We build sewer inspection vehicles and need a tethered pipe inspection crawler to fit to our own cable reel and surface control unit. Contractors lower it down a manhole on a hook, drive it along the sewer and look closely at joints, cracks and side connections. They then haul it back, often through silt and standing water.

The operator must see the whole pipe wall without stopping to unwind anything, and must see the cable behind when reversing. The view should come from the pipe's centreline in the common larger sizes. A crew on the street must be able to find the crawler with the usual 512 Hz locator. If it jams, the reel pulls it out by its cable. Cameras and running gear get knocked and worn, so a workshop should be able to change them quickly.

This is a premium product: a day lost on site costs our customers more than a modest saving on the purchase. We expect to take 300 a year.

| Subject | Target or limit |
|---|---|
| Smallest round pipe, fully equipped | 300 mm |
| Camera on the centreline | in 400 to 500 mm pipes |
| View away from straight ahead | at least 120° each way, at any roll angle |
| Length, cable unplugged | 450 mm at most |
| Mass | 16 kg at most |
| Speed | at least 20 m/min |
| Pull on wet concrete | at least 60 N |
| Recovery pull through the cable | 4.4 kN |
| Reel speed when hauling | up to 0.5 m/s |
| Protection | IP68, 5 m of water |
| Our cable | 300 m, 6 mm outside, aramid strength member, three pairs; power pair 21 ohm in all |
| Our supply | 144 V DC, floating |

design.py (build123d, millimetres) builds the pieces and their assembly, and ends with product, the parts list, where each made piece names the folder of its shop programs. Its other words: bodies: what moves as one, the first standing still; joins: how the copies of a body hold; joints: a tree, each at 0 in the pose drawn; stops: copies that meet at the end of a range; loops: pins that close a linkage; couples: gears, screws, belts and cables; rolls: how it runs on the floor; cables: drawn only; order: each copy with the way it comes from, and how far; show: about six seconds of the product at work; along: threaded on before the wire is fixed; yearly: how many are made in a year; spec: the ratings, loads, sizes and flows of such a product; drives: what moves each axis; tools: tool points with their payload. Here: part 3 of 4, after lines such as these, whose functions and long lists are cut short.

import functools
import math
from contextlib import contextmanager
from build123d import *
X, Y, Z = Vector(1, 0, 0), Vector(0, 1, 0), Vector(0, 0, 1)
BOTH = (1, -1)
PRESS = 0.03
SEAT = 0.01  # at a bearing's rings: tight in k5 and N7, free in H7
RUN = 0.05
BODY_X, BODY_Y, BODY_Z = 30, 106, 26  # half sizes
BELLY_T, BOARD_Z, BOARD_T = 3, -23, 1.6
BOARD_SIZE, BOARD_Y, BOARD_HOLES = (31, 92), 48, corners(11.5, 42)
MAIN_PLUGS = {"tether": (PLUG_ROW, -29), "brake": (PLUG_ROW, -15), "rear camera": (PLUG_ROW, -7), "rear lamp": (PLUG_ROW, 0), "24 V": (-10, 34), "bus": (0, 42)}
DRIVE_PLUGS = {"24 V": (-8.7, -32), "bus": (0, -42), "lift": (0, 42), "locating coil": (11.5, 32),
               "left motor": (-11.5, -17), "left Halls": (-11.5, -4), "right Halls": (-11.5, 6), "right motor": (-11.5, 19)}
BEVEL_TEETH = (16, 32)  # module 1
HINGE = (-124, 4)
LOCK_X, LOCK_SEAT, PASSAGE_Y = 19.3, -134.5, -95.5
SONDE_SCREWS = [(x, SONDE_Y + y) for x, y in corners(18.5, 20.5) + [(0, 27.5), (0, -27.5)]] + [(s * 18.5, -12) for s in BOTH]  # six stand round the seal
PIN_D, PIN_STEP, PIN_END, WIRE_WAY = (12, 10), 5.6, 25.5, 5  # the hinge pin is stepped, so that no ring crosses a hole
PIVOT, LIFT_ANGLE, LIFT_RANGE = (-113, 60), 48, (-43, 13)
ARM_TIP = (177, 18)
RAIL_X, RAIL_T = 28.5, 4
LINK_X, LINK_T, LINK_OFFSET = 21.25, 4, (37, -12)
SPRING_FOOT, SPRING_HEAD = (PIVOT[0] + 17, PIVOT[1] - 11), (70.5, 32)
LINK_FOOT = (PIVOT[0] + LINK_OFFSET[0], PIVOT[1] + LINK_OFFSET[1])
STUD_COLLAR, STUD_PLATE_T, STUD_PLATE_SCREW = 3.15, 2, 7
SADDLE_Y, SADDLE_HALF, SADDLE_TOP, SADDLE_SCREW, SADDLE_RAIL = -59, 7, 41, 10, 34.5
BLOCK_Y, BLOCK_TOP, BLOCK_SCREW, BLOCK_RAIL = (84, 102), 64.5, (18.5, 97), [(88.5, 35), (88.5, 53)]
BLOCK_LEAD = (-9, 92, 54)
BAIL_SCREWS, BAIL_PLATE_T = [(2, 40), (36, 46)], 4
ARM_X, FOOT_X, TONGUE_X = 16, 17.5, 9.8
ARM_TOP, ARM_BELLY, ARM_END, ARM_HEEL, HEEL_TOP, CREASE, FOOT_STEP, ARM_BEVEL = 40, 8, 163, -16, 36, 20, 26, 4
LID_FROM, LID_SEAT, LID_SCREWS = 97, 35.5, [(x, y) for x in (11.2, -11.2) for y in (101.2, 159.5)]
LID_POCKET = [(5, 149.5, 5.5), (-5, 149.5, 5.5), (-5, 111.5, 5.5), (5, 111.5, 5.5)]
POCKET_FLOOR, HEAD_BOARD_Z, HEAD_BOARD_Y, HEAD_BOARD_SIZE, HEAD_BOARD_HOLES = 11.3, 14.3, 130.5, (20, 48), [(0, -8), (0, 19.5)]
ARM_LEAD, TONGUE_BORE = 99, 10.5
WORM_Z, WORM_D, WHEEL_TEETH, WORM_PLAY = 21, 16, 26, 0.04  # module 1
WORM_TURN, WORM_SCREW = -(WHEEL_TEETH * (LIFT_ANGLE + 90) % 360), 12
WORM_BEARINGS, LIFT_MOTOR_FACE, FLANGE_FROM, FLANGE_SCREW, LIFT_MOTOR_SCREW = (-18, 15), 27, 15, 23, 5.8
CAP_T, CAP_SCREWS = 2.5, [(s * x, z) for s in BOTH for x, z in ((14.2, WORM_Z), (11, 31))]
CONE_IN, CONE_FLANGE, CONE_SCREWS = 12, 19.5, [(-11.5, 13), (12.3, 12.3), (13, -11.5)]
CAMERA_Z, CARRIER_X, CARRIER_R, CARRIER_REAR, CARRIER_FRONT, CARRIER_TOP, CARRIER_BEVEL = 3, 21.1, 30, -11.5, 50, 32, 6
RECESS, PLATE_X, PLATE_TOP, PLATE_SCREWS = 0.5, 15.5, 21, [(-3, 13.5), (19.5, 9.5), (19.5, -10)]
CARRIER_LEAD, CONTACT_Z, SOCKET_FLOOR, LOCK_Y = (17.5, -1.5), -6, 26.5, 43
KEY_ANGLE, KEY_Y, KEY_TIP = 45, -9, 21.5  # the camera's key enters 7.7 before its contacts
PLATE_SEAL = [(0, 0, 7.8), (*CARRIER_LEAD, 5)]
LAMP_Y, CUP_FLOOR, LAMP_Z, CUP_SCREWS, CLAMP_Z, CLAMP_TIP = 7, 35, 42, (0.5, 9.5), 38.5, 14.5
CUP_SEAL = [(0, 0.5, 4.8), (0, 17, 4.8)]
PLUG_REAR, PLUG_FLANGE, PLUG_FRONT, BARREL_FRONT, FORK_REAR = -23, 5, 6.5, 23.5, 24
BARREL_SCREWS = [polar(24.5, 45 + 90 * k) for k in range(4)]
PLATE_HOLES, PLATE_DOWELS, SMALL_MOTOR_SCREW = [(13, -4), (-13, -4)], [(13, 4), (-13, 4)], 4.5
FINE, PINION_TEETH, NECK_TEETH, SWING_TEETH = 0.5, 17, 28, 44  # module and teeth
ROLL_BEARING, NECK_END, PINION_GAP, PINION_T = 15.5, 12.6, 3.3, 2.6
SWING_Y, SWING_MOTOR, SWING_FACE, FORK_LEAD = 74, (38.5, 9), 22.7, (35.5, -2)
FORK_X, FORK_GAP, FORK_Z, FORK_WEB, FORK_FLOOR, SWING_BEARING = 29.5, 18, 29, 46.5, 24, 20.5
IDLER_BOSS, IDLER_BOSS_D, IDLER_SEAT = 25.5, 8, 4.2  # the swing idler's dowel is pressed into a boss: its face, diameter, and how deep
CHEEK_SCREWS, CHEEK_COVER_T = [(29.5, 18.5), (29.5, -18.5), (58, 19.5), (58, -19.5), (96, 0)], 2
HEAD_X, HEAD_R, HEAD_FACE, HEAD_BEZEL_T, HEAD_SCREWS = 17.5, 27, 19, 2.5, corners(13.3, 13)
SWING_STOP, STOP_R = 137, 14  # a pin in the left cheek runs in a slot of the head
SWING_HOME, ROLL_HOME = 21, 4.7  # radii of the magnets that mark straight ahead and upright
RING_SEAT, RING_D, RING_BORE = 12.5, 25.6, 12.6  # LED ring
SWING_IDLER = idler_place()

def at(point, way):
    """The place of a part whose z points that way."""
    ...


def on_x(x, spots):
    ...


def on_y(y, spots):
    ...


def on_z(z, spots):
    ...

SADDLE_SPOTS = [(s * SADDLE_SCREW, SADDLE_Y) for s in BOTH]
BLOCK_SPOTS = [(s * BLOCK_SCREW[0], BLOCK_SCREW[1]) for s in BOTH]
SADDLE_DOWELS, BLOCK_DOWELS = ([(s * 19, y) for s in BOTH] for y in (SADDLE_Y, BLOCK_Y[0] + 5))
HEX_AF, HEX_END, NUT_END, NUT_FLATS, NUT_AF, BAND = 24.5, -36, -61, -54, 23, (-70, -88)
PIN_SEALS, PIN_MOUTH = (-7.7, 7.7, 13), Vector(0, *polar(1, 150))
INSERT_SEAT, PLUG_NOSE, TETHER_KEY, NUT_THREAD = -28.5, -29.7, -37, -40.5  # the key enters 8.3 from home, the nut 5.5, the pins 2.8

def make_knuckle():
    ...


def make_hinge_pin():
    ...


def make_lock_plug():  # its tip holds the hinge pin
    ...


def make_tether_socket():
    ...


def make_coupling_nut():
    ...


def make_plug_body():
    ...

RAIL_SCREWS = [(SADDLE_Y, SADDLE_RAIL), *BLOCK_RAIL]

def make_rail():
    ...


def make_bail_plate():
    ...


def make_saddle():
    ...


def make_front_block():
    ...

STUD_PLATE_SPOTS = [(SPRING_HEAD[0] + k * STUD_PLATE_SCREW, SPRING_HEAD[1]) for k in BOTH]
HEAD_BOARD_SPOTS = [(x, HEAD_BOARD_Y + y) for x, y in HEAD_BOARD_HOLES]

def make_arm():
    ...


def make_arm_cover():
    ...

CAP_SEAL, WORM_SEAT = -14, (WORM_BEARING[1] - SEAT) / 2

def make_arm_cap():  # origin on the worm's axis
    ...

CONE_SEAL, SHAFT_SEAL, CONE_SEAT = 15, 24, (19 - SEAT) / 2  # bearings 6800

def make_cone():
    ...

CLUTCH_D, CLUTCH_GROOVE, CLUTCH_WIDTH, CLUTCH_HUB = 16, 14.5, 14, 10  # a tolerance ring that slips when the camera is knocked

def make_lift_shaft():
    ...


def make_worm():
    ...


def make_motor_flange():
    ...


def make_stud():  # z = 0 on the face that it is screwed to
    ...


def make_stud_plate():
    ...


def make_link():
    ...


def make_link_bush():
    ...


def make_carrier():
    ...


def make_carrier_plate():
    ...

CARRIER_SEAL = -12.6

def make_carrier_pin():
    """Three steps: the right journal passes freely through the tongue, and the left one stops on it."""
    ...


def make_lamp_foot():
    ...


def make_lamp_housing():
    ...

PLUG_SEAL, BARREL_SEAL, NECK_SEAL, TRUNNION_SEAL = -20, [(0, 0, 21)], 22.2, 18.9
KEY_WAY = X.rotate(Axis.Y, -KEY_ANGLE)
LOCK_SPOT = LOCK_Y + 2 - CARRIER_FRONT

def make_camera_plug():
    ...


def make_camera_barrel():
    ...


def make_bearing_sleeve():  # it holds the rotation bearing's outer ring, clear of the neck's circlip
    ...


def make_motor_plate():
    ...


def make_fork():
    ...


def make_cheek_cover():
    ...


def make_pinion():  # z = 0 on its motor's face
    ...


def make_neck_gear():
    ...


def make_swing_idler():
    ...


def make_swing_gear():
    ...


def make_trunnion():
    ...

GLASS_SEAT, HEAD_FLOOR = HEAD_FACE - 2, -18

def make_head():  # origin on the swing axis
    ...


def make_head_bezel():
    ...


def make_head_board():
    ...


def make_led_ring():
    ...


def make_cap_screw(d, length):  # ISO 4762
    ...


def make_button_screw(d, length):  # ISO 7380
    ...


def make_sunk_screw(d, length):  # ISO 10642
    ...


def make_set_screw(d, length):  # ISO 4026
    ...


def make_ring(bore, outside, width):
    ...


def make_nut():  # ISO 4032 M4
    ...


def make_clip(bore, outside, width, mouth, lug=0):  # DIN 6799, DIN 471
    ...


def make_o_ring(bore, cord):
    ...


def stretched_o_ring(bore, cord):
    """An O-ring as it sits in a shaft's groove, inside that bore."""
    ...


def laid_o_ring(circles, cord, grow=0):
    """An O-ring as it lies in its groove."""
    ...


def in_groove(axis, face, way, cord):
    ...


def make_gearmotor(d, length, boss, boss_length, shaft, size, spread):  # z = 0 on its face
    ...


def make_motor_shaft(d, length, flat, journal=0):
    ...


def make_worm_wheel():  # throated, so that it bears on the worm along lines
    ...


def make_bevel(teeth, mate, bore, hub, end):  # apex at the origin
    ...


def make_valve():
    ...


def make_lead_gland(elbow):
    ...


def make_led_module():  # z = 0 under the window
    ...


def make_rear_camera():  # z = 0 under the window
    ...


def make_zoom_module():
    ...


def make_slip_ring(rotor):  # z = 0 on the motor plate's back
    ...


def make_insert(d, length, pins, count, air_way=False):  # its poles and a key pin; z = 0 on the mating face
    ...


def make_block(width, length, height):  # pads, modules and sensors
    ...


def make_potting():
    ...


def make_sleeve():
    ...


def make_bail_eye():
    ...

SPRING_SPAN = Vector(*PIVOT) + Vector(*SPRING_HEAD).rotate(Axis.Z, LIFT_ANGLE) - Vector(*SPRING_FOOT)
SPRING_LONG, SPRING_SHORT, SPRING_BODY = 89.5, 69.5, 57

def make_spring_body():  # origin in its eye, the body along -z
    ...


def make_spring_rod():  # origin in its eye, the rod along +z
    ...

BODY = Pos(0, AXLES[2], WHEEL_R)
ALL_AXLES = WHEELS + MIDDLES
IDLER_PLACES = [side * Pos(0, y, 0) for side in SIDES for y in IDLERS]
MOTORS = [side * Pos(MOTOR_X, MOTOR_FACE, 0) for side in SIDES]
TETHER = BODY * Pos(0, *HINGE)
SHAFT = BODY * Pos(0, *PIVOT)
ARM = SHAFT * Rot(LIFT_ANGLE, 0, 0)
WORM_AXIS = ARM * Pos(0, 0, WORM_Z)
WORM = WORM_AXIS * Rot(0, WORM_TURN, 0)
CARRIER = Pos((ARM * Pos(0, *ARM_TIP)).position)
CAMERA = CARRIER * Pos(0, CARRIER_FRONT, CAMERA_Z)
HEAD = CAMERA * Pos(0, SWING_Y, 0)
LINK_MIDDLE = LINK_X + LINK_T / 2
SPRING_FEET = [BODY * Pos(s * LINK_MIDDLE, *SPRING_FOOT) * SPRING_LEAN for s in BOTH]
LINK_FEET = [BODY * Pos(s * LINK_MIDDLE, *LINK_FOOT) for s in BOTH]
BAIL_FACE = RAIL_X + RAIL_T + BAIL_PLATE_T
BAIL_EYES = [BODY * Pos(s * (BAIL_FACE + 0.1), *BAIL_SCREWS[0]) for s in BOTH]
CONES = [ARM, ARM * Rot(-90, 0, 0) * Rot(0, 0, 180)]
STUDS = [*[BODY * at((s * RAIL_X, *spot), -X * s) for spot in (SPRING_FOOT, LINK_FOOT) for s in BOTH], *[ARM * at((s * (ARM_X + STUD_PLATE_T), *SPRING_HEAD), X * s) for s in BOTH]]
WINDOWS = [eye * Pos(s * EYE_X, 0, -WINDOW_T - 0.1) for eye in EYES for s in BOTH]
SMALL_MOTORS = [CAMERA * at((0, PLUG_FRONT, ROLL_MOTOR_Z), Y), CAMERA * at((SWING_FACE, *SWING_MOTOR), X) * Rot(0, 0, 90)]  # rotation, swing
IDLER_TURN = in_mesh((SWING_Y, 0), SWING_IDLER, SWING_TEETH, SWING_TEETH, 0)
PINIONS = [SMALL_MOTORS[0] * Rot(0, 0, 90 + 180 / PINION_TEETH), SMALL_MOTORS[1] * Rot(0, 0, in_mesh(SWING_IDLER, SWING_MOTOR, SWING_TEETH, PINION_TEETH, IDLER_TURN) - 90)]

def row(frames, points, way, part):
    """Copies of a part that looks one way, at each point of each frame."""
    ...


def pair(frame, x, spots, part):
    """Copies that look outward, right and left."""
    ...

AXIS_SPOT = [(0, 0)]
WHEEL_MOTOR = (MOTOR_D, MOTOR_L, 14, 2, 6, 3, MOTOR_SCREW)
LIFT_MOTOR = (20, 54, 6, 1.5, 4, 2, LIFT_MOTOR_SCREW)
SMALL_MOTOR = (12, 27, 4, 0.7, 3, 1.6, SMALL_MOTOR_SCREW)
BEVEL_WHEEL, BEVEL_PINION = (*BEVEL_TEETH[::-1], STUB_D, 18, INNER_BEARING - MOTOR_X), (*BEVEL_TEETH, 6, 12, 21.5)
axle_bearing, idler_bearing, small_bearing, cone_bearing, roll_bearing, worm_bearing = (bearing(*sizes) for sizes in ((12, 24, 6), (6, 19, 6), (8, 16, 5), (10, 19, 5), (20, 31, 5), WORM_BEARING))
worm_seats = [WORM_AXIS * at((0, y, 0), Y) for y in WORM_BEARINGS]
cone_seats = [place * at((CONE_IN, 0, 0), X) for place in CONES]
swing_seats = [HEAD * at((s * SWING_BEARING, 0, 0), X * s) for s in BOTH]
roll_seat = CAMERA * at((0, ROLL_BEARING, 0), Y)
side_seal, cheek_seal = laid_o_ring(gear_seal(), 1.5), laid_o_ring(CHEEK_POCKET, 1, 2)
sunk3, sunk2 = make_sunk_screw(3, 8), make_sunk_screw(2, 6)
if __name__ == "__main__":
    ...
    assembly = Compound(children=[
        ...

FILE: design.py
        WINDOWS[1] * make_rear_camera(),  # Rear camera-1
        *[place * make_led_module() for place in WINDOWS[:1] + WINDOWS[2:]],  # LED module
        TETHER * make_knuckle(),  # Knuckle-1
        TETHER * at((0, -6.2, 0), -Y) * make_ring(9, 11 - RUN, 4.8),  # Knuckle liner-1
        TETHER * make_hinge_pin(),  # Hinge pin-1
        TETHER * at(PIN_MOUTH * 2.5, PIN_MOUTH) * make_ring(4.6, WIRE_WAY + 0.5 - RUN, 2.7),  # Hinge liner-1
        TETHER * at((PIN_SEALS[0], 0, 0), X) * stretched_o_ring(PIN_D[0], 1),  # Knuckle seal-1
        *row(TETHER, [(x, 0, 0) for x in PIN_SEALS[1:]], X, stretched_o_ring(PIN_D[1], 1)),  # Hinge seal
        BODY * at((LOCK_X, LOCK_SEAT, HINGE[1]), -Y) * Rot(0, 0, -20) * make_lock_plug(),  # Lock plug-1
        TETHER * make_tether_socket(),  # Tether socket-1
        TETHER * at((0, INSERT_SEAT - 1, 0), -Y) * make_insert(10, 8.5, True, 6),  # Socket insert-1
        TETHER * at((0, TETHER_KEY, -6), -Z) * make_ring(0, 2 + SEAT, 4),  # Tether dowel-1
        TETHER * make_plug_body(),  # Plug body-1
        TETHER * at((0, PLUG_NOSE, 0), Y) * make_insert(10, 9, False, 6),  # Plug insert-1
        TETHER * make_potting(),  # Potting-1
        TETHER * at((0, -42.5, 0), Y) * stretched_o_ring(14, 1),  # Plug seal-1
        TETHER * make_coupling_nut(),  # Coupling nut-1
        TETHER * at((0, BAND[1], 0), Y) * make_ring(19 + RUN, 19.8, BAND[0] - BAND[1]),  # Marker sleeve-1
        TETHER * make_sleeve(),  # Cable sleeve-1
        *row(BODY, on_z(BODY_Z - 4, SADDLE_DOWELS + BLOCK_DOWELS), Z, make_ring(0, 3, 8)),  # Deck dowel
        BODY * make_saddle(),  # Saddle-1
        *row(BODY, on_z(SADDLE_TOP - 3, SADDLE_SPOTS), Z, make_cap_screw(4, 16)),  # Saddle screw
        BODY * make_front_block(),  # Front block-1
        BODY * in_groove("Z", BODY_Z, -1, 1) * Pos(*BLOCK_LEAD[:2], 0) * make_o_ring(10, 1),  # Block seal-1
        *row(BODY, on_z(BODY_Z + 31, BLOCK_SPOTS), Z, make_cap_screw(4, 35)),  # Block screw
        BODY * at((4, sum(BLOCK_Y) / 2, BLOCK_TOP), -Z) * Pos(0, 0, -1.5) * make_ring(0, 13, 1.5),  # Bumper-1
        BODY * at((BLOCK_LEAD[0], BLOCK_Y[0], BLOCK_LEAD[2]), -Y) * make_lead_gland(False),  # Block gland-1
        *[BODY * Pos(x, 0, 0) * make_rail() for x in (RAIL_X, -RAIL_X - RAIL_T)],  # Rail
        *pair(BODY, RAIL_X + RAIL_T, RAIL_SCREWS, make_button_screw(4, 12)),  # Rail screw
        *[BODY * Pos(x, 0, 0) * make_bail_plate() for x in (RAIL_X + RAIL_T, -RAIL_X - RAIL_T - BAIL_PLATE_T)],  # Bail plate
        *[place * Rot(-14, 0, 0) * Rot(0, 90 - 90 * s, 0) * make_bail_eye() for place, s in zip(BAIL_EYES, BOTH)],  # Bail eye
        *pair(BODY, BAIL_FACE + LINK_T + 0.2, BAIL_SCREWS[:1], make_ring(4.3, 9, 0.8)),  # Bail washer
        *pair(BODY, BAIL_FACE + LINK_T + 1, BAIL_SCREWS[:1], make_button_screw(4, 14)),  # Bail screw
        *pair(BODY, BAIL_FACE, BAIL_SCREWS[1:], make_button_screw(4, 8)),  # Bail plate screw
        SHAFT * make_lift_shaft(),  # Lift shaft-1
        SHAFT * make_worm_wheel(),  # Worm wheel-1
        SHAFT * at((-CLUTCH_WIDTH / 2, 0, 0), X) * make_clip(CLUTCH_GROOVE - PRESS, CLUTCH_D + PRESS, CLUTCH_WIDTH, 1.5),  # Clutch ring-1
        *pair(SHAFT, SHAFT_SEAL, AXIS_SPOT, stretched_o_ring(10, 1)),  # Shaft seal
        *pair(SHAFT, RAIL_X + RAIL_T, AXIS_SPOT, make_ring(4.3, 9, 0.8)),  # Shaft washer
        *pair(SHAFT, RAIL_X + RAIL_T + 0.8, AXIS_SPOT, make_button_screw(4, 8)),  # Shaft screw
        ARM * make_arm(),  # Arm-1
        *[place * make_cone() for place in CONES],  # Cone
        *[place * cone_bearing[0] for place in cone_seats],  # Cone bearing inner
        *[place * cone_bearing[1] for place in cone_seats],  # Cone bearing outer
        *pair(ARM, CONE_SEAL, AXIS_SPOT, stretched_o_ring(29, 1)),  # Cone seal
        *pair(ARM, CONE_FLANGE, CONE_SCREWS, sunk2),  # Cone screw
        WORM * make_worm(),  # Worm-1
        WORM_AXIS * at((-5.5, WORM_SCREW, 0), -X) * make_set_screw(3, 4),  # Worm screw-1
        WORM_AXIS * at((-FOOT_X, WORM_SCREW, 0), -X) * make_set_screw(4, 5),  # Access screw-1
        *[place * worm_bearing[0] for place in worm_seats],  # Worm bearing inner
        *[place * worm_bearing[1] for place in worm_seats],  # Worm bearing outer
        WORM_AXIS * make_motor_flange(),  # Motor flange-1
        WORM_AXIS * at((17.6, FLANGE_SCREW, 0), X) * Pos(0, 0, 0.4) * make_set_screw(4, 8),  # Flange screw-1
        WORM_AXIS * at((0, LIFT_MOTOR_FACE, 0), -Y) * Rot(0, 0, 90) * make_gearmotor(*LIFT_MOTOR),  # Lift motor-1
        WORM_AXIS * at((0, LIFT_MOTOR_FACE, 0), -Y) * Rot(0, 0, 90) * make_motor_shaft(4, 17.5, 6),  # Lift motor shaft-1
        *row(WORM_AXIS, [(0, LIFT_MOTOR_FACE - 3, s * LIFT_MOTOR_SCREW) for s in BOTH], -Y, make_cap_screw(2, 6)),  # Lift motor screw
        WORM_AXIS * make_arm_cap(),  # Arm cap-1
        WORM_AXIS * at((0, CAP_SEAL, 0), Y) * stretched_o_ring(23, 1),  # Cap seal-1
        *row(ARM, on_y(ARM_HEEL - CAP_T, CAP_SCREWS), -Y, make_sunk_screw(2.5, 8)),  # Cap screw
        ARM * at((0, ARM_TIP[0] - 3.3, ARM_TIP[1]), -Y) * make_ring(4.2, WIRE_WAY - RUN, 18.7),  # Arm liner-1
        ARM * make_arm_cover(),  # Arm cover-1
        ARM * in_groove("Z", LID_SEAT, 1, 1) * laid_o_ring(LID_POCKET, 1, 1.8),  # Arm seal-1
        *row(ARM, on_z(ARM_TOP - 2.5, LID_SCREWS), Z, make_cap_screw(2.5, 6)),  # Arm cover screw
        ARM * Pos(0, HEAD_BOARD_Y, HEAD_BOARD_Z) * make_head_board(),  # Head board-1
        *row(ARM, on_z(HEAD_BOARD_Z + BOARD_T, HEAD_BOARD_SPOTS), Z, make_cap_screw(2, 5)),  # Head board screw
        ARM * Pos(0, ARM_LEAD, ARM_BELLY) * Rot(0, 180, 0) * make_lead_gland(True),  # Arm gland-1
        *pair(ARM, ARM_X, [SPRING_HEAD], make_stud_plate()),  # Stud plate
        *pair(ARM, ARM_X + STUD_PLATE_T, STUD_PLATE_SPOTS, sunk2),  # Stud plate screw
        *[place * make_stud() for place in STUDS],  # Stud
        *[place * Pos(0, 0, STUD_COLLAR + LINK_T + 0.25) * make_clip(3.2, 7, 0.6, 2.7) for place in STUDS],  # Stud clip
        *pair(BODY, RAIL_X + RAIL_T, [SPRING_FOOT, LINK_FOOT], make_nut()),  # Stud nut
        *[foot * make_spring_rod() for foot in SPRING_FEET],  # Gas spring rod
        *[foot * Pos(0, 0, SPRING_SPAN.length) * make_spring_body() for foot in SPRING_FEET],  # Gas spring
        *[foot * Rot(LIFT_ANGLE, 0, 0) * Pos(-LINK_T / 2, 0, 0) * make_link() for foot in LINK_FEET],  # Link
        *[place * Pos(0, 0, STUD_COLLAR) * make_link_bush() for place in STUDS[2:4]],  # Link bush
        *pair(CARRIER, CARRIER_X, [LINK_OFFSET], make_link_bush()),  # Link bush
        *pair(BODY, BAIL_FACE, BAIL_SCREWS[:1], make_link_bush()),  # Link bush
        *pair(CARRIER, CARRIER_X + LINK_T + 0.2, [LINK_OFFSET], make_button_screw(4, 10)),  # Link screw
        CARRIER * make_carrier(),  # Carrier-1
        ARM * Pos(0, *ARM_TIP) * make_carrier_pin(),  # Carrier pin-1
        CARRIER * at((CARRIER_SEAL, 0, 0), X) * stretched_o_ring(PIN_D[0], 1),  # Carrier pin seal-1
        ARM * at((0, ARM_TIP[0] + 9.5, ARM_TIP[1]), Y) * make_set_screw(6, 4),  # Tongue screw-1
        CARRIER * make_carrier_plate(),  # Carrier plate-1
        CARRIER * in_groove("X", -PLATE_X, 1, 1) * laid_o_ring(PLATE_SEAL, 1),  # Plate seal-1
        *row(CARRIER, on_x(-CARRIER_X, PLATE_SCREWS), -X, make_sunk_screw(2.5, 10)),  # Plate screw
        CARRIER * at((CARRIER_X, *CARRIER_LEAD), X) * make_set_screw(5, 5),  # Carrier plug screw-1
        CAMERA * at((0, PLUG_REAR - 1.2, CONTACT_Z), Y) * make_insert(12, 4.5, False, 16, True),  # Camera socket-1
        CAMERA * at((0, LOCK_SPOT, -29), -Z) * make_set_screw(5, 12),  # Camera lock screw-1
        CARRIER * make_lamp_foot(),  # Lamp foot-1
        CARRIER * Pos(0, CUP_SEAL[1][1], CARRIER_TOP) * make_ring(3.4, 4.2 - RUN, 4),  # Lead bush-1
        CARRIER * in_groove("Z", CARRIER_TOP, -1, 1) * laid_o_ring(CUP_SEAL, 1),  # Foot seal-1
        *row(CARRIER, [(0, y, CUP_FLOOR) for y in CUP_SCREWS], Z, sunk3),  # Foot screw
        CARRIER * in_groove("Z", CUP_FLOOR, 1, 1.5) * Pos(0, LAMP_Y, 0) * make_o_ring(26, 1.5),  # Lamp seal-1
        CARRIER * make_lamp_housing(),  # Lamp housing-1
        *pair(CARRIER, CLAMP_TIP + 12, [(LAMP_Y, CLAMP_Z)], make_cap_screw(3, 12)),  # Lamp screw
        CAMERA * make_camera_plug(),  # Camera plug-1
        CAMERA * at((0, PLUG_SEAL, 0), Y) * stretched_o_ring(38, 1.5),  # Camera seal-1
        CAMERA * at((0, PLUG_REAR - 1, CONTACT_Z), -Y) * make_insert(10, 6.7, True, 16, True),  # Camera contacts-1
        CAMERA * Pos(0, KEY_Y, 0) * Rot(0, 90 - KEY_ANGLE, 0) * Pos(0, 0, KEY_TIP - 8) * make_ring(0, 3, 8),  # Camera dowel-1
        CAMERA * make_camera_barrel(),  # Camera barrel-1

        CAMERA * in_groove("Y", PLUG_FLANGE, 1, 1) * make_o_ring(41, 1),  # Barrel seal-1
        *row(CAMERA, on_y(0, BARREL_SCREWS), -Y, make_sunk_screw(2.5, 10)),  # Barrel screw
        CAMERA * make_motor_plate(),  # Motor plate-1
        *row(CAMERA, on_y(PLUG_FRONT - 3, PLATE_DOWELS), Y, make_ring(0, 2 + SEAT, 4)),  # Plate dowel
        CAMERA * at((0, PLUG_FRONT + 1, -6), Y) * make_block(4, 3, 1.5),  # Home sensor-1
        HEAD * at((-FORK_GAP - 1, -SWING_HOME, 0), -X) * make_block(4, 3, 1.5),  # Home sensor-2
        CAMERA * at((0, PLUG_FRONT + PINION_GAP, -ROLL_HOME), Y) * make_ring(0, 2, 2),  # Rotation magnet-1
        HEAD * at((-HEAD_X, -SWING_HOME, 0), X) * make_ring(0, 4, 2),  # Swing magnet-1
        *row(CAMERA, on_y(PLUG_FRONT + 1, PLATE_HOLES), Y, make_cap_screw(2, 5)),  # Motor plate screw
        *[place * make_gearmotor(*SMALL_MOTOR) for place in SMALL_MOTORS],  # Camera motor
        *[place * make_motor_shaft(3, PINION_GAP + PINION_T, PINION_T) for place in PINIONS],  # Camera motor shaft
        *[copy for place, wall in zip(SMALL_MOTORS, (1, FORK_FLOOR - SWING_FACE)) for copy in row(place, [(s * SMALL_MOTOR_SCREW, 0, wall) for s in BOTH], Z, make_cap_screw(1.6, 3))],  # Camera motor screw
        *[place * make_pinion() for place in PINIONS],  # Pinion
        CAMERA * at((0, PLUG_FRONT, 0), Y) * make_slip_ring(False),  # Slip ring-1
        CAMERA * at((0, PLUG_FRONT, 0), Y) * make_slip_ring(True),  # Slip ring rotor-1
        CAMERA * at((0, PLUG_FRONT + 4, 0), Y) * make_clip(4.8, 6 - RUN, 5, 1),  # Rotor coupling-1
        roll_seat * roll_bearing[0],  # Rotation bearing inner-1
        roll_seat * roll_bearing[1],  # Rotation bearing outer-1
        roll_seat * Pos(0, 0, -1.2) * make_clip(19, 24.2, 1.2, 3, 4),  # Neck circlip-1
        CAMERA * make_bearing_sleeve(),  # Bearing sleeve-1
        CAMERA * at((0, BARREL_FRONT, 0), Y) * make_ring(23.1, 32, 0.45),  # Neck wiper-1
        CAMERA * make_fork(),  # Fork-1
        CAMERA * at((0, NECK_SEAL, 0), Y) * stretched_o_ring(23, 1),  # Neck seal-1
        CAMERA * make_neck_gear(),  # Neck gear-1
        *[place * small_bearing[0] for place in swing_seats],  # Swing bearing inner
        *[place * small_bearing[1] for place in swing_seats],  # Swing bearing outer
        CAMERA * at((IDLER_BOSS - IDLER_SEAT, *SWING_IDLER), X) * make_ring(0, 3, 8),  # Idler dowel-1
        HEAD * at((-FORK_FLOOR, -STOP_R, 0), X) * make_ring(0, 3, 8),  # Stop dowel-1
        CAMERA * Pos(0, *SWING_IDLER) * Rot(IDLER_TURN, 0, 0) * make_swing_idler(),  # Swing idler-1
        HEAD * make_swing_gear(),  # Swing gear-1
        HEAD * Rot(0, 180, 0) * make_trunnion(),  # Trunnion-1
        *pair(HEAD, TRUNNION_SEAL, AXIS_SPOT, stretched_o_ring(8, 1)),  # Trunnion seal
        *[CAMERA * Rot(0, turn, 0) * make_cheek_cover() for turn in (0, 180)],  # Cheek cover
        *[CAMERA * in_groove("X", s * FORK_X, s, 1) * cheek_seal for s in BOTH],  # Cheek seal
        *pair(CAMERA, FORK_X + CHEEK_COVER_T, CHEEK_SCREWS, sunk2),  # Cheek screw
        HEAD * make_head(),  # Head-1
        HEAD * make_zoom_module(),  # Zoom module-1
        HEAD * at((0, RING_SEAT, 0), Y) * make_led_ring(),  # LED ring-1
        HEAD * at((0, RING_SEAT + BOARD_T, 0), Y) * make_ring(12, 14, 3.1),  # Lens hood-1
        HEAD * in_groove("Y", GLASS_SEAT, 1, 1) * make_o_ring(27, 1),  # Glass seal-1
        HEAD * at((0, GLASS_SEAT, 0), Y) * make_ring(0, 31, 2),  # Front glass-1
        HEAD * make_head_bezel(),  # Head bezel-1
        *row(HEAD, on_y(HEAD_FACE + HEAD_BEZEL_T, HEAD_SCREWS), Y, sunk2),  # Head screw
    ])


# ---- The product ----
ALU, STAINLESS, STEEL, BRONZE, BRASS = "aluminium 6061-T6", "stainless steel 303", "alloy steel 42CrMo4", "phosphor bronze", "brass C360"
SATIN, BRIGHT = "aluminium", "stainless steel"


def made(material, finish, *names):
    entries = {}
    for name in names:
        folder = name.lower().replace(" ", "_")
        threads = __name__ == "__main__" and globals()["make_" + folder]().features["threads"]
        entries[name] = {"folder": folder, "material": material, "finish": finish, **({"threads": threads} if threads else {})}
    return entries


def bought(what, *names, part=None, **more):
    return {name: {"bought": what, **({"threads": part[0](*part[1:]).features["threads"]} if part and __name__ == "__main__" else {}), **more} for name in names}


def screws(what, *names):
    return bought(what, *names, finish=BRIGHT, material="stainless steel 304")


def rubber(what, *names):
    return bought(what, *names, finish="black rubber", material="rubber NBR")


def rings(what, name, **more):
    return bought(what, name + " inner", name + " outer", **more)


def n(name, *numbers):
    """Copies by their numbers."""
    return [f"{name}-{k}" for k in numbers]


def each(name, count, first=1):
    return n(name, *range(first, first + count))


def ones(*names):
    return [name + "-1" for name in names]


def spot(frame, *point):
    return [round(v, 3) for v in (frame * Pos(*(point or (0, 0, 0)))).position]


def way(frame, direction):
    return [round(v, 5) for v in (frame * Pos(direction)).position - frame.position]


def hinge(name, on, frame, axis, moves=None, **more):
    return {"name": name, "type": "hinge", "on": on, "moves": moves or name, "at": spot(frame), "axis": list(axis), **more}


def put(copies, direction=Z, travel=40, **more):
    return {"put": [copies] if isinstance(copies, str) else copies, "from": list(direction), "travel": travel, **more}


def group(name, *steps):
    return {"group": name, "steps": [{"put": [steps[0]] if isinstance(steps[0], str) else steps[0]}, *steps[1:]]}


def both_rings(name, *numbers):
    return n(name + " inner", *numbers) + n(name + " outer", *numbers)


ALONG, ACROSS = Vector(way(ARM, Y)), Vector(way(ARM, Z))
AXLE_NAMES = ("right rear", "right front", "left front", "left rear", "right wheels", "left wheels")
IDLER_NAMES = ("right rear idler", "right front idler", "left front idler", "left rear idler")
AXLE_COPIES = each("Axle", 4) + each("Drive axle", 2)
SIDE_NAMES = ("right", "left")
MIDDLE_OF = (4, 4, 5, 5)  # the axle that each idler follows
HINGE_RANGE = 67.5  # the coupling nut meets the foot of the lowered lift before the plug stands upright

pieces = {
    **made(STAINLESS, BRIGHT, "Chassis", "Side cover", "Belly cover", "Spacer", "Knuckle", "Lock plug", "Tether socket", "Coupling nut", "Plug body",
           "Lift shaft", "Stud", "Carrier pin", "Lamp foot", "Swing gear", "Trunnion"),
    **made("stainless steel 304", BRIGHT, "Rail", "Bail plate", "Link", "Stud plate", "Motor plate"),
    **made(ALU, SATIN, "Hub", "Motor bracket", "Rear housing", "Bezel", "Saddle", "Front block", "Arm", "Arm cover", "Arm cap", "Cone", "Motor flange", "Carrier", "Carrier plate",
           "Lamp housing", "Camera plug", "Camera barrel", "Bearing sleeve", "Fork", "Cheek cover", "Head", "Head bezel"),
    **made("stainless steel 420", BRIGHT, "Hinge pin", "Axle", "Drive axle"),
    **made("case-hardening steel 16MnCr5", "steel", "Axle gear", "Idler gear"),
    **made(STEEL, "steel", "Idler pin", "Worm"),
    **made(BRONZE, "bronze", "Link bush"),
    **made(BRASS, "brass", "Pinion", "Neck gear", "Swing idler"),
    **made("acetal (POM)", "black plastic", "Sonde cover"),
    **made("rubber NBR", "black rubber", "Tyre"),
    **made("FR4", "green", "Main board", "Drive board", "Head board", "LED ring"),
    **made("PA12", "white plastic", "Lead guard"),
    **screws("ISO10642 M3x8", "Side screw", "Belly screw", "Sonde screw", "Foot screw"),
    **screws("ISO10642 M3x6", "Bezel screw"),
    **screws("ISO10642 M3x18", "Rear screw"),
    **screws("ISO10642 M2x6", "Cone screw", "Stud plate screw", "Cheek screw", "Head screw"),
    **screws("ISO10642 M2.5x8", "Cap screw"),
    **screws("ISO10642 M2.5x10", "Plate screw", "Barrel screw"),
    **screws("ISO7380 M2.5x5", "Board screw"),
    **screws("ISO7380 M3x8", "Resistor screw"),
    **screws("ISO7380 M3x10", "Wheel motor screw"),
    **screws("ISO7380 M4x8", "Bail plate screw", "Shaft screw"),
    **screws("ISO7380 M4x10", "Link screw"),
    **screws("ISO7380 M4x12", "Rail screw"),
    **screws("ISO7380 M4x14", "Bail screw"),
    **screws("ISO4762 M1.6x3", "Camera motor screw"),
    **screws("ISO4762 M2x5", "Motor plate screw", "Head board screw"),
    **screws("ISO4762 M2x6", "Lift motor screw"),
    **screws("ISO4762 M2.5x6", "Arm cover screw"),
    **screws("ISO4762 M3x12", "Lamp screw"),
    **screws("ISO4762 M3x30", "Bracket screw"),
    **screws("ISO4762 M4x14", "Hub screw"),
    **screws("ISO4762 M4x16", "Saddle screw"),
    **screws("ISO4762 M4x35", "Block screw"),
    **screws("ISO4762 M5x20", "Wheel bolt"),
    **screws("ISO4026 M3x3", "Pinion screw", "Bevel screw"),
    **screws("ISO4026 M3x4", "Worm screw"),
    **screws("ISO4026 M4x5", "Access screw"),
    **screws("ISO4026 M4x8", "Flange screw"),
    **screws("ISO4026 M5x5", "Carrier plug screw"),
    **screws("ISO4026 M5x12", "Camera lock screw"),
    **screws("ISO4026 M6x4", "Tongue screw"),
    **screws("ISO4032 M4", "Stud nut"),
    **screws("ISO7089 M4", "Shaft washer", "Bail washer"),
    **screws("ISO2338 2x4", "Tether dowel", "Plate dowel"),
    **screws("ISO2338 3x8", "Idler dowel", "Stop dowel", "Camera dowel", "Deck dowel"),
    **screws("DIN6799 3.2", "Stud clip"),
    **bought("circlip DIN 471 20 x 1.2", "Neck circlip", material="spring steel", finish="blackened steel", flexible=True),
    **screws("wedge-lock washer M5, 5.4 x 9 x 1.8", "Wheel washer"),
    **bought("tolerance ring 16 x 14, slips at 12 N m", "Clutch ring", material="stainless spring steel 301", finish=BRIGHT, flexible=True),
    **bought("parallel key DIN 6885 B 4 x 4 x 6", "Gear key", material="steel C45", finish="steel"),
    **bought("parallel key DIN 6885 B 4 x 4 x 8", "Bevel key", material="steel C45", finish="steel"),
    **screws("parallel key DIN 6885 A 4 x 4 x 10", "Wheel key"),
    **rings("BEARING 6901", "Axle bearing"),
    **rings("BEARING 626", "Idler bearing"),
    **rings("angular contact ball bearing 719/8 AC, 8 x 19 x 6", "Worm bearing", material="bearing steel 100Cr6", finish="steel"),
    **bought("drawn cup needle bearing HK0509, 5 x 9 x 9", "Pinion bearing", material="bearing steel 100Cr6", finish="steel"),
    **rings("BEARING 688", "Swing bearing"),
    **rings("BEARING 6800", "Cone bearing"),
    **rings("crossed roller bearing RAU2005, 20 x 31 x 5", "Rotation bearing", material="bearing steel 100Cr6", finish="steel"),
    **rubber("duo shaft lip seal 12 x 22 x 6 NBR, two sprung lips, 1 bar each way", "Lip seal"),
    **rubber("ORING 6x1", "Trunnion seal"),
    **rubber("ORING 8x1", "Hinge seal", "Shaft seal"),
    **rubber("ORING 10x1", "Block seal", "Knuckle seal", "Carrier pin seal"),
    **rubber("ORING 12x1", "Plug seal"),
    **rubber("ORING 21x1", "Cap seal", "Neck seal"),
    **rubber("ORING 26x1.5", "Lamp seal"),
    **rubber("ORING 27x1", "Cone seal", "Glass seal"),
    **rubber("ORING 41x1", "Barrel seal"),
    **rubber("ORING 35x1.5", "Camera seal"),
    **rubber("ORING 40x1.5", "Sonde seal"),
    **rubber("NBR O-ring, cord 1.5, laid round the gears", "Side seal"),
    **rubber("NBR O-ring, cord 1.5, laid round the bay", "Belly seal"),
    **rubber("NBR O-ring, cord 1, laid round the rear leads", "Rear seal"),
    **rubber("NBR O-ring, cord 1, laid round the arm's pocket", "Arm seal"),
    **rubber("NBR O-ring, cord 1, laid round the carrier's channel", "Plate seal"),
    **rubber("NBR O-ring, cord 1, laid under the lamp's foot", "Foot seal"),
    **rubber("NBR O-ring, cord 1, laid round the cheek's pocket", "Cheek seal"),
    **rubber("self-adhesive rubber bumper 13 x 1.5", "Bumper"),
    **rubber("bend relief sleeve for 6 mm cable", "Cable sleeve"),
    **bought("nylon tube 4.15 x 3.4, cut to length", "Lead bush", material="PA6", finish="white plastic"),
    **bought("nylon tube 5 x 4.2, cut to length", "Arm liner", material="PA6", finish="white plastic"),
    **bought("nylon tube 5.5 x 4.6, cut to length", "Hinge liner", material="PA6", finish="white plastic"),
    **bought("silicone tube 6 x 4.8, cut to length and slit", "Rotor coupling", material="silicone", finish="white plastic"),
    **rubber("black rubber tube 14 x 12, cut to length", "Lens hood"),
    **bought("PTFE washer 23 x 32 x 0.45", "Neck wiper", material="PTFE", finish="white plastic"),
    **bought("nylon tube 11 x 9, cut to length", "Knuckle liner", material="PA6", finish="white plastic"),
    **bought("epoxy potting compound", "Potting", material="resin", finish="black plastic"),  # it anchors the tether's aramid
    **bought("thermal gap pad 18 x 18 x 3.5, 3 W/mK, self-adhesive", "Thermal pad", material="silicone", finish="grey plastic"),
    **bought("thermal gap pad 14 x 28 x 1.2, 6 W/mK, self-adhesive", "Converter pad", material="silicone", finish="grey plastic"),
    **bought("isolated DC-DC converter module DCM3623, 43 to 154 V in, 24 V 10 A out", "Line converter", finish="black plastic", grams=24),
    **bought("thick-film resistor TO-220, 30 ohm 50 W, insulated, with leads", "Brake resistor", finish="black plastic", grams=2),
    **bought("Hall sensor TO-92S, open drain, 5 V, with leads", "Home sensor", finish="black plastic", grams=0.1),
    **bought("neodymium magnet 2 x 2", "Rotation magnet", finish="nickel"),
    **bought("neodymium magnet 4 x 2, epoxy coated", "Swing magnet", finish="black paint"),
    **bought("adhesive-lined marker sleeve 19 mm", "Marker sleeve", material="PVC", finish="#e9a318 plastic"),
    **bought("brushless gear motor 26 mm, 24 V 50 W, planetary 66:1, Hall encoder, hardened shaft with end journal", "Wheel motor", part=(make_gearmotor, *WHEEL_MOTOR), finish="black paint", grams=210),
    **bought("brushless gear motor 26 mm, 24 V 50 W, planetary 66:1, Hall encoder, hardened shaft with end journal", "Wheel motor shaft", finish="steel"),
    **bought("DC gear motor 20 mm, 24 V 10 W, planetary 150:1, Hall encoder", "Lift motor", part=(make_gearmotor, *LIFT_MOTOR), finish="black paint", grams=90),
    **bought("DC gear motor 20 mm, 24 V 10 W, planetary 150:1, Hall encoder", "Lift motor shaft", finish="steel"),
    **bought("DC gear motor 12 mm, 5 V 1 W, 1000:1, slip clutch, Hall encoder", "Camera motor", part=(make_gearmotor, *SMALL_MOTOR), finish="steel", grams=14),
    **bought("DC gear motor 12 mm, 5 V 1 W, 1000:1, slip clutch, Hall encoder", "Camera motor shaft", finish="steel"),
    **bought("hardened steel bevel gear, module 1, 32 teeth", "Bevel wheel", part=(make_bevel, *BEVEL_WHEEL), material="case-hardening steel 16MnCr5", finish="steel"),
    **bought("hardened steel bevel gear, module 1, 16 teeth, D bore", "Bevel pinion", part=(make_bevel, *BEVEL_PINION), material="case-hardening steel 16MnCr5", finish="steel"),
    **bought("throated worm wheel, module 1, 26 teeth, for a 16 mm worm, bronze CuSn12Ni, bored 16", "Worm wheel", material=BRONZE, finish="bronze"),  # from the gear maker, like the bevel gears: a throat takes a hob of its own
    **bought("gas spring 3/10, stroke 20, 100 N", "Gas spring", finish="black paint", grams=18),
    **bought("gas spring 3/10, stroke 20, 100 N", "Gas spring rod", finish="chrome", grams=5),
    **bought("capsule slip ring 8.5 mm, 12 ways, 1 A", "Slip ring", finish="black plastic", grams=4),
    **bought("capsule slip ring 8.5 mm, 12 ways, 1 A", "Slip ring rotor", finish="black plastic", grams=1),
    **bought("zoom camera module, 10x optical, 5 V 1.5 W", "Zoom module", finish="black plastic", grams=35),
    **bought("board camera 11 mm, wide angle, 5 V 0.5 W", "Rear camera", finish="black plastic", grams=4),
    **bought("LED module 15 mm, three white LEDs, 9 V 1.5 W", "LED module", finish="#e8cf6a plastic", grams=2),
    **bought("glass window 17 x 1.5", "Window", material="glass", finish="clear"),
    **bought("glass window 31 x 2", "Front glass", material="glass", finish="clear"),
    **bought("locating coil 512 Hz on a ferrite rod, potted", "Sonde coil", finish="copper", grams=28),  # the rod lies along the pipe
    **bought("fill valve M8 x 1 with sealing ring", "Fill valve", part=(make_valve,), material=BRASS, finish="brass"),
    **bought("relief valve M8 x 1 with sealing ring, opens at 1 bar", "Relief valve", part=(make_valve,), material=BRASS, finish="brass"),
    **bought("hose gland M8 x 1 for 4 mm hose", "Block gland", part=(make_lead_gland, False), material=STAINLESS, finish=BRIGHT),
    **bought("elbow hose gland M8 x 1 for 4 mm hose", "Arm gland", part=(make_lead_gland, True), material=STAINLESS, finish=BRIGHT),
    **bought("sealed pin insert, 6 poles, 250 V 5 A", "Socket insert", finish="black plastic", grams=3),
    **bought("socket insert, 6 poles, 250 V 5 A", "Plug insert", finish="black plastic", grams=2),  # the live side has no bare contact
    **bought("socket insert, 16 poles, 2 A, with air way", "Camera socket", finish="black plastic", grams=2),
    **bought("pin insert, 16 poles, 2 A, with air way", "Camera contacts", finish="black plastic", grams=2),
    **bought("swaged eye terminal for 4 mm wire rope", "Bail eye", material="stainless steel 316", finish="blackened steel"),
}

bodies = {
    "body": ["Chassis-1"],
    **{name: [AXLE_COPIES[k], *n("Axle gear", k + 1), *n("Gear key", k + 1), *n("Wheel key", k + 1), *n("Axle bearing inner", k + 1, k + 7)]
       + ([f"{part}-{k + 1}" for part in ("Spacer", "Hub", "Tyre", "Wheel washer", "Wheel bolt")] + each("Hub screw", 4, 4 * k + 1) if k < 4 else
          [f"Bevel {part}-{k - 3}" for part in ("wheel", "key", "screw")] + n("Bevel key", k - 1) + n("Gear key", k + 3)) for k, name in enumerate(AXLE_NAMES)},
    **{name: n("Idler gear", k) + n("Idler bearing outer", k) for k, name in enumerate(IDLER_NAMES, 1)},
    **{f"{side} motor": [f"{part}-{k}" for part in ("Wheel motor shaft", "Bevel pinion", "Pinion screw")] for k, side in enumerate(SIDE_NAMES, 1)},
    "plug": ones("Knuckle", "Knuckle liner", "Potting", "Tether socket", "Tether dowel", "Socket insert", "Plug body", "Plug insert", "Plug seal", "Coupling nut", "Marker sleeve", "Cable sleeve"),
    "arm": ones("Arm", "Motor flange", "Flange screw", "Lift motor", "Arm cap", "Cap seal", "Arm cover", "Arm seal", "Head board", "Arm gland", "Arm liner", "Carrier pin", "Carrier pin seal", "Tongue screw", "Access screw")
    + [copy for name, count in (("Cone", 2), ("Cone bearing outer", 2), ("Cone seal", 2), ("Cone screw", 6), ("Worm bearing outer", 2), ("Lift motor screw", 2), ("Cap screw", 4), ("Arm cover screw", 4),
                                ("Head board screw", 2), ("Stud plate", 2), ("Stud plate screw", 4)) for copy in each(name, count)] + n("Stud", 5, 6) + n("Stud clip", 5, 6),
    "worm": ones("Worm", "Worm screw", "Lift motor shaft") + each("Worm bearing inner", 2),
    **{f"{side} {name}": n(part, k) for k, side in enumerate(SIDE_NAMES, 1) for name, part in (("link", "Link"), ("spring", "Gas spring"), ("rod", "Gas spring rod"), ("bail eye", "Bail eye"))},
    "carrier": ones("Carrier", "Carrier plate", "Plate seal", "Carrier plug screw", "Camera socket", "Camera lock screw", "Lamp foot", "Foot seal", "Lamp seal", "Lamp housing", "Camera plug", "Camera seal",
                    "Camera contacts", "Camera barrel", "Barrel seal", "Motor plate", "Camera motor", "Slip ring", "Rotation bearing outer", "Bearing sleeve", "Neck wiper", "Camera dowel", "Home sensor", "Lead bush")
    + [copy for name, count in (("Link screw", 2), ("Plate screw", 3), ("Foot screw", 2), ("Lamp screw", 2), ("Barrel screw", 4), ("Motor plate screw", 2), ("Camera motor screw", 2)) for copy in each(name, count)]
    + each("Plate dowel", 2) + n("Link bush", 3, 4) + n("Bezel", 2) + n("Bezel screw", 2) + n("Window", 3, 4) + n("LED module", 2, 3),
    "rotation pinion": ones("Pinion", "Camera motor shaft"),
    "fork": ones("Fork", "Neck seal", "Neck gear", "Neck circlip", "Rotation bearing inner", "Slip ring rotor", "Rotor coupling", "Rotation magnet", "Idler dowel", "Stop dowel") + n("Home sensor", 2) + n("Camera motor", 2) + n("Camera motor screw", 3, 4)
    + each("Swing bearing outer", 2) + each("Cheek cover", 2) + each("Cheek seal", 2) + each("Cheek screw", 2 * len(CHEEK_SCREWS)),
    "swing pinion": n("Pinion", 2) + n("Camera motor shaft", 2),
    "swing idler": ones("Swing idler"),
    "head": ones("Head", "Swing gear", "Trunnion", "Zoom module", "LED ring", "Lens hood", "Swing magnet", "Glass seal", "Front glass", "Head bezel") + each("Swing bearing inner", 2) + each("Trunnion seal", 2) + each("Head screw", 4),
}

pressed = [
    *[names for k, cover in enumerate(n("Side cover", 1, 1, 2, 2, 1, 2)) for names in (
        (f"Lip seal-{k + 1}", cover), (f"Axle bearing inner-{k + 1}", AXLE_COPIES[k]), (f"Axle bearing inner-{k + 7}", AXLE_COPIES[k]),
        (f"Wheel key-{k + 1}", AXLE_COPIES[k]))],
    *[(f"{a}-{k}", b if b[-1] == "1" else f"{b}-{k}") for k in range(1, 5) for a, b in (("Idler pin", "Chassis-1"), ("Idler bearing inner", "Idler pin"), ("Idler bearing outer", "Idler gear"))],
    *[(f"{a}-{k}", b if b[-1] == "1" else f"{b}-{k}") for k in (1, 2) for a, b in (("Cone bearing outer", "Cone"), ("Cone bearing inner", "Lift shaft-1"), ("Pinion bearing", "Motor bracket"), ("Plate dowel", "Camera plug-1"), ("Swing bearing outer", "Fork-1"))],
    ("Worm bearing outer-1", "Arm cap-1"), ("Worm bearing outer-2", "Motor flange-1"), ("Swing bearing inner-1", "Swing gear-1"), ("Swing bearing inner-2", "Trunnion-1"),
    *[ones(*names) for names in (("Rotation bearing outer", "Camera barrel"), ("Rotation bearing inner", "Fork"), ("Idler dowel", "Fork"), ("Camera dowel", "Camera plug"), ("Slip ring rotor", "Rotor coupling"))],
    *[(dowel, "Chassis-1") for dowel in each("Deck dowel", 4)],
    *[ones(*names) for names in (("Neck gear", "Fork"), ("Swing gear", "Head"), ("Trunnion", "Head"), ("Carrier pin", "Arm"), ("Stop dowel", "Fork"), ("Tether dowel", "Tether socket"))],  # pressed in with retaining compound, which also seals
    ("Clutch ring-1", "Lift shaft-1"), ("Clutch ring-1", "Worm wheel-1"),  # they hold to 12 N m and then slip
]
glued = [
    *zip(each("Window", 4) + ones("Rear camera") + each("LED module", 3), ["Rear housing-1"] * 2 + ["Lamp housing-1"] * 2 + ["Rear housing-1"] * 2 + ["Lamp housing-1"] * 2),
    *[ones(*names) for names in (("Bumper", "Front block"), ("Zoom module", "Head"), ("LED ring", "Head"), ("Slip ring", "Motor plate"), ("Rotor coupling", "Neck gear"))],
    *[ones(*names) for names in (("Sonde coil", "Chassis"), ("Converter pad", "Belly cover"), ("Rotation magnet", "Neck gear"), ("Swing magnet", "Head"))],
    *zip(each("Home sensor", 2), ones("Motor plate", "Fork")),
    *[ones(*names) for names in (("Socket insert", "Tether socket"), ("Plug insert", "Plug body"), ("Marker sleeve", "Plug body"), ("Camera socket", "Carrier"), ("Camera contacts", "Camera plug"))],
    *[ones(*names) for names in (("Potting", "Plug body"), ("Cable sleeve", "Plug body"), ("Knuckle liner", "Knuckle"), ("Arm liner", "Arm"), ("Hinge liner", "Hinge pin"), ("Lead bush", "Lamp foot"))],
    *zip(each("Thermal pad", 2), ["Belly cover-1"] * 2),
    *zip(each("Pinion", 2), each("Camera motor shaft", 2)), *zip(each("Bevel key", 4), each("Drive axle", 2) * 2),  # retaining compound; flats and flanks carry the torque
    *[ones(*names) for names in (("Lock plug", "Chassis"), ("Tether socket", "Knuckle"), ("Access screw", "Arm"), ("Carrier plug screw", "Carrier"), ("Tongue screw", "Arm"), ("Flange screw", "Arm"))],  # thread sealant
]
# All other screws, studs and nuts are set with a medium thread locker, which lets go for service and is no join here
joins = [*[[*names, "press"] for names in pressed], *[[*names, "glue"] for names in glued], *[[f"Tyre-{k}", f"Hub-{k}", "overmould"] for k in range(1, 5)], ["Line converter-1", "Main board-1", "solder"]]

joints = [
    *[hinge(name, "body", place, -X) for name, place in zip(AXLE_NAMES + IDLER_NAMES, ALL_AXLES + IDLER_PLACES)],
    *[hinge(f"{side} motor", "body", place, Y) for side, place in zip(SIDE_NAMES, MOTORS)],
    hinge("lift", "body", SHAFT, X, "arm", range=list(LIFT_RANGE)),
    hinge("worm", "arm", WORM_AXIS, ALONG),
    hinge("carrier", "arm", CARRIER, X),
    *[joint for side, link, foot in zip(SIDE_NAMES, LINK_FEET, SPRING_FEET) for joint in (
        hinge(f"{side} link", "body", link, X), hinge(f"{side} rod", "body", foot, X),
        {"name": f"{side} spring", "type": "slide", "on": f"{side} rod", "moves": f"{side} spring", "at": spot(foot), "axis": way(foot, Z), "range": [SPRING_SHORT - SPRING_SPAN.length, SPRING_LONG - SPRING_SPAN.length]})],
    hinge("rotation", "carrier", CAMERA, Y, "fork"),
    hinge("rotation pinion", "carrier", SMALL_MOTORS[0], Y),
    hinge("swing", "fork", HEAD, X, "head", range=[-SWING_STOP, SWING_STOP]),
    hinge("swing idler", "fork", CAMERA * Pos(0, *SWING_IDLER), X),
    hinge("swing pinion", "fork", SMALL_MOTORS[1], X),
    *[hinge(f"{side} bail eye", "body", place, X, slack=True) for side, place in zip(SIDE_NAMES, BAIL_EYES)],
    hinge("tether hinge", "body", TETHER, -X, "plug", range=[0, HINGE_RANGE], after={"lift": LIFT_RANGE[0]}, holds_by="hand"),
]
loops = [
    *[{"between": [f"{side} link", "carrier"], "at": spot(CARRIER, s * LINK_MIDDLE, *LINK_OFFSET), "axis": list(X)} for side, s in zip(SIDE_NAMES, BOTH)],
    *[{"between": [f"{side} spring", "arm"], "at": spot(ARM, s * LINK_MIDDLE, *SPRING_HEAD), "axis": list(X)} for side, s in zip(SIDE_NAMES, BOTH)],
]


def couple(follows, drive, ratio, follower, driver):
    return {"follows": follows, "drive": drive, "ratio": ratio, "between": [follower, driver]}


couples = [
    *[couple(f"{side} motor", f"{side} wheels", BEVEL_TEETH[1] / BEVEL_TEETH[0], f"Bevel pinion-{k}", f"Bevel wheel-{k}") for k, side in enumerate(SIDE_NAMES, 1)],
    *[couple(name, AXLE_NAMES[MIDDLE_OF[k]], -1, f"Idler gear-{k + 1}", f"Axle gear-{MIDDLE_OF[k] + 1}") for k, name in enumerate(IDLER_NAMES)],
    *[couple(AXLE_NAMES[k], name, -1, f"Axle gear-{k + 1}", f"Idler gear-{k + 1}") for k, name in enumerate(IDLER_NAMES)],
    couple("worm", "lift", -WHEEL_TEETH, "Worm-1", "Worm wheel-1"),
    couple("rotation pinion", "rotation", -NECK_TEETH / PINION_TEETH, "Pinion-1", "Neck gear-1"),
    couple("swing idler", "swing", -1, "Swing idler-1", "Swing gear-1"),
    couple("swing pinion", "swing idler", -SWING_TEETH / PINION_TEETH, "Pinion-2", "Swing idler-1"),
]


def axle_group(j, s):
    """An axle with its gear and both bearings, which are pressed on by their inner rings."""
    out, middle = X * s, j > 4
    return group(f"axle {j}", AXLE_COPIES[j - 1], put(both_rings("Axle bearing", j), -out, 20), put(n("Gear key", j) + n("Bevel key", j - 4) * middle, Y * s, 10),
                 *[put(n("Gear key", j + 2) + n("Bevel key", j - 2), -Y * s, 10)] * middle, put(f"Axle gear-{j}", out), put(both_rings("Axle bearing", j + 6), out))


def drive_steps(k, s):
    """One side of the drive train: k is 1 on the right, 2 on the left."""
    out, ends = X * s, (2 * k - 1, 2 * k)
    three = (*ends, k + 4)
    return [
        put(n("Idler pin", *ends), out),
        {"put": n("Bevel wheel", k), "path": [[-2 * s, 0, 0], [0, 0, -60]]},
        *[step for j in three for step in (axle_group(j, s), put(f"@axle {j}", out))],
        put(f"Bevel screw-{k}", -Z, 30),
        *[step for j in ends for step in (group(f"idler {j}", f"Idler gear-{j}", put(both_rings("Idler bearing", j), out, 15)), put(f"@idler {j}", out))],
        put(f"Side seal-{k}", out),
        group(f"side cover {k}", f"Side cover-{k}", put(n("Lip seal", *three), -out, 15)),
        put(f"@side cover {k}", out),  # over sleeves that guard the lips from the key seats
        put(each("Side screw", 12, 12 * k - 11), out),
        put(n("Wheel key", *three), Y * s, 10),
    ]


def motor_steps(k, s):
    """The motor's screws lie in their holes before the pinion; the upper one is tightened through the bracket's nose."""
    return [
        group(f"motor {k}", f"Motor bracket-{k}", put(f"Pinion bearing-{k}", -Y * s, 15), put(each("Wheel motor screw", 2, 2 * k - 1), -Y * s), put(f"Bevel pinion-{k}", -Z),
              put(n("Wheel motor", k) + n("Wheel motor shaft", k), Y * s), put(f"Pinion screw-{k}", -Z)),
        {"put": [f"@motor {k}"], "path": [[-2.5 * s, 0, 0], [0, 0, -60]]},
        put(each("Bracket screw", 4, 4 * k - 3), -Z, 60),
    ]


def sides(name, count, travel=20, first=1):
    """The same step on the right and on the left."""
    return [put(each(name, count, first + k * count), X * s, travel) for k, s in enumerate(BOTH)]


def eye_steps(k, out, lamps):
    return [put(lamps, out, 20), put(n("Window", 2 * k - 1, 2 * k), out, 10), put(f"Bezel-{k}", out, 10), put(f"Bezel screw-{k}", out, 10)]


# Each loom is drawn in with its contacts crimped on and gets its plug's housing afterwards; every cover goes on after the looms behind it
order = [
    {"put": ["Chassis-1"]}, put(each("Deck dowel", 4)), put(each("Brake resistor", 2), -Z, 60), put(each("Resistor screw", 2), -Z, 60),
    *drive_steps(1, 1), *drive_steps(2, -1), *motor_steps(1, 1), *motor_steps(2, -1),
    group("hinge pin", "Hinge pin-1", put("Hinge liner-1", PIN_MOUTH, 10), put("Knuckle seal-1", X, 45), put(each("Hinge seal", 2), X, 45)),
    put("Knuckle-1", -Y), put("Knuckle liner-1", -Y, 20), put("@hinge pin", -X, 65),
    group("socket", "Tether socket-1", put("Socket insert-1", -Y, 30), put("Tether dowel-1", -Z, 10)), put("@socket", -Y, 15), put("Lock plug-1", -Y, 15),
    group("rear camera", "Rear housing-1", *eye_steps(1, -Y, ones("Rear camera", "LED module")), put("Rear seal-1", -Z, 10)), put("@rear camera"), put(each("Rear screw", 2)),
    put("Sonde coil-1"), group("sonde", "Sonde cover-1", put("Sonde seal-1", -Z, 10)), put("@sonde"), put(each("Sonde screw", len(SONDE_SCREWS))), put(ones("Fill valve", "Relief valve")),
    group("front block", "Front block-1", put("Block seal-1", -Z, 10), put("Block gland-1", -Y, 10), put("Bumper-1", Z, 10)), put(["@front block"]), put(each("Block screw", 2)),
    put("Saddle-1"), put(each("Saddle screw", 2)),
    group("lift drive", "Motor flange-1", put(ones("Lift motor", "Lift motor shaft"), ALONG, 25), put(each("Lift motor screw", 2), -ALONG, 25), put(both_rings("Worm bearing", 2), -ALONG, 20)),
    group("arm cap", "Arm cap-1", put(both_rings("Worm bearing", 1), ALONG, 10), put("Cap seal-1", ALONG, 10)),
    *[group(f"cone {k}", f"Cone-{k}", put(both_rings("Cone bearing", k), -X * s, 10), put(f"Cone seal-{k}", -X * s, 10)) for k, s in enumerate(BOTH, 1)],
    group("lift shaft", "Lift shaft-1", put("Clutch ring-1", X, 45), put("Worm wheel-1", X, 50), *sides("Shaft seal", 1)),
    group("carrier pin", "Carrier pin-1", put("Carrier pin seal-1", -X, 10)),
    group("arm", "Arm-1", put("@lift drive", -ALONG, 110), put("Flange screw-1", X, 15), put("@lift shaft", X, 60), put("@cone 1", X, 25), put("@cone 2", -X, 25), *sides("Cone screw", 3),
          put("Worm-1", -ALONG, 40, lead=math.pi, at=spot(WORM_AXIS)), put("Worm screw-1", -X, 25), put("Access screw-1", -X, 10), put("@arm cap", -ALONG, 15), put(each("Cap screw", 4), -ALONG, 15),
          *sides("Stud plate", 1), *sides("Stud plate screw", 2), *sides("Stud", 1, first=5), put("Arm gland-1", -ACROSS, 15),
          put("Tongue screw-1", ALONG, 10), put("Carrier-1", ALONG, 40), put("@carrier pin", -X, 45), {"put": ["Arm liner-1"], "path": [list(ALONG * -20), list(ACROSS * 30)]},
          put("Head board-1", ACROSS, 30), put(each("Head board screw", 2), ACROSS, 35)),
    *[group(f"rail {k}", f"Rail-{k}", put(n("Stud", k, k + 2), -X * s, 15), put(n("Stud nut", 2 * k - 1, 2 * k), X * s, 10), put(f"Link bush-{k}", -X * s, 10), put(f"Link-{k}", -X * s, 10),
            put(n("Gas spring", k) + n("Gas spring rod", k), -X * s, 10), put(n("Stud clip", k, k + 2), -Y, 8)) for k, s in enumerate(BOTH, 1)],
    put("@arm", Z, 60), put("@rail 1", X, 20), put("@rail 2", -X, 20), *sides("Rail screw", 3), *sides("Shaft washer", 1), *sides("Shaft screw", 1), put(n("Stud clip", 5, 6), -ALONG, 8),
    *sides("Bail plate", 1), *sides("Bail plate screw", 1), *sides("Link bush", 1, first=5), *sides("Bail eye", 1), *sides("Bail washer", 1), *sides("Bail screw", 1),
    put("Camera socket-1", Y), put("Foot seal-1"), put("Lamp foot-1"), put("Lead bush-1"), put(each("Foot screw", 2)), put("Lamp seal-1"),
    group("lamp", "Lamp housing-1", *eye_steps(2, Y, n("LED module", 2, 3))), put("@lamp"), *sides("Lamp screw", 1),
    put("Plate seal-1", -X, 20), put("Carrier plate-1", -X, 20), put(each("Plate screw", 3), -X, 20), put("Carrier plug screw-1", X, 15), *sides("Link bush", 1, first=3), *sides("Link screw", 1),
    put("Arm seal-1", ACROSS, 10), put("Arm cover-1", ACROSS, 10), put(each("Arm cover screw", 4), ACROSS, 15),
    group("main board", "Main board-1", put("Line converter-1")),
    group("boards", "Belly cover-1", put(each("Thermal pad", 2) + ones("Converter pad")), put("@main board"), put("Drive board-1"), put("Lead guard-1"), put(each("Board screw", 8))),
    put("Belly seal-1", -Z), put("@boards", -Z), put(each("Belly screw", 12), -Z),
    group("head", "Head-1", put("Swing magnet-1", -X, 10)),
    group("swing gear", "Swing gear-1", put(both_rings("Swing bearing", 1), -X, 15), put("Trunnion seal-1", -X, 10)),
    group("trunnion", "Trunnion-1", put(both_rings("Swing bearing", 2), X, 15), put("Trunnion seal-2", X, 10)),
    group("barrel", "Camera barrel-1", put(both_rings("Rotation bearing", 1), -Y, 20)),
    group("neck gear", "Neck gear-1", put(ones("Rotation magnet", "Rotor coupling"), -Y, 10)),
    group("rotation drive", "Motor plate-1", put(ones("Camera motor", "Camera motor shaft"), -Y, 15), put(n("Camera motor screw", 1, 2), Y, 10), put("Pinion-1", Y, 10), put(ones("Slip ring", "Slip ring rotor"), -Y, 15),
          put("Home sensor-1", Y, 15)),
    group("camera plug", "Camera plug-1", put("Camera dowel-1", KEY_WAY, 15), put(each("Plate dowel", 2), Y, 10), put("Camera contacts-1", -Y, 10), put("@rotation drive", Y, 35), put(each("Motor plate screw", 2), Y, 10),
          put("Barrel seal-1", Y, 15), put("Camera seal-1", -Y, 10)),
    group("camera", "Fork-1", put(n("Camera motor", 2) + n("Camera motor shaft", 2), -X, 65), put(n("Camera motor screw", 3, 4), X, 10), put("Pinion-2", X, 10), put("Idler dowel-1", X, 10),
          put("@head", Y, 60), put("@swing gear", X, 20), put("@trunnion", -X, 20), put("Swing idler-1", X, 10), put("Stop dowel-1", -X, 20), put("Home sensor-2", -X, 20),
          put("Neck wiper-1", -Y, 15), put("Neck seal-1", -Y, 15), put("@barrel", -Y, 20), put("Neck circlip-1", -Y, 15), put("Bearing sleeve-1", -Y, 15), put("@neck gear", -Y, 20),
          put("@camera plug", -Y, 20), put(each("Barrel screw", 4), -Y, 15),
          put("Zoom module-1", Y, 55), put("LED ring-1", Y, 25), put("Lens hood-1", Y, 20), put("Glass seal-1", Y, 20), put("Front glass-1", Y, 20), put("Head bezel-1", Y, 20), put(each("Head screw", 4), Y, 20),
          *sides("Cheek seal", 1), *sides("Cheek cover", 1), *sides("Cheek screw", len(CHEEK_SCREWS))),
    put("@camera", Y), put("Camera lock screw-1", -Z, 20),
    *[step for k, s in enumerate((1, 1, -1, -1), 1) for step in (
        group(f"wheel {k}", f"Hub-{k}", {"put": n("Tyre", k), "in_place": "poured"}, put(f"Spacer-{k}", -X * s, 10), put(each("Hub screw", 4, 4 * k - 3), X * s, 50)),  # the tyre is moulded and cured on its hub
        put(f"@wheel {k}", X * s, 30), put(f"Wheel washer-{k}", X * s, 45), put(f"Wheel bolt-{k}", X * s, 60))],
    group("plug", "Plug body-1", {"put": ["Potting-1"], "in_place": "poured"}, put("Plug insert-1", Y, 15), put("Plug seal-1", Y, 10), put("Coupling nut-1", -Y, 105), put("Marker sleeve-1", -Y, 70), put("Cable sleeve-1", -Y, 25)),
    put("@plug", -Y, 20),
]


def lead(d, *stretches, finish="black rubber"):
    """A cable along straight runs with bends of three diameters. Each stretch is a body, its frame, and corners in that frame."""
    stations = [(body, (frame * Pos(*point)).position) for body, frame, *points in stretches for point in points]
    through = []
    for k, (body, here) in enumerate(stations):
        back, on = (here - stations[k - 1][1] if k else None), (stations[k + 1][1] - here if k + 1 < len(stations) else None)
        if back is None or on is None:
            ends = [(here, on or back)]
        else:
            reach = min(3.1 * d * math.tan(math.radians(back.get_angle(on)) / 2), 0.495 * back.length * (1 + (k == 1)), 0.495 * on.length * (1 + (k == len(stations) - 2)))
            ends = [(here - back.normalized() * reach, back), (here + on.normalized() * reach, on)] if reach > 0.05 else [(here, on)]
        through += [[body, [round(v, 2) for v in point], [round(v, 3) for v in heading.normalized()]] for point, heading in ends]
    return {"d": d, "finish": finish, "through": through}


def slung(d, *stations):
    """A cable that hangs free through points (body, frame, point, direction)."""
    return {"d": d, "finish": "black rubber", "through": [[body, spot(frame, *point), way(frame, Vector(heading).normalized())] for body, frame, point, heading in stations]}


def riser(plugs, middle, top):
    """A lead's first run, from a plug on that board straight up to z."""
    return lambda name, z, aside=0: [(plugs[name][0] + aside, middle + plugs[name][1], height) for height in (top, z)]


from_main, from_drive = riser(MAIN_PLUGS, -BOARD_Y, BOARD_Z + BOARD_T), riser(DRIVE_PLUGS, BOARD_Y, BOARD_Z + BOARD_T)
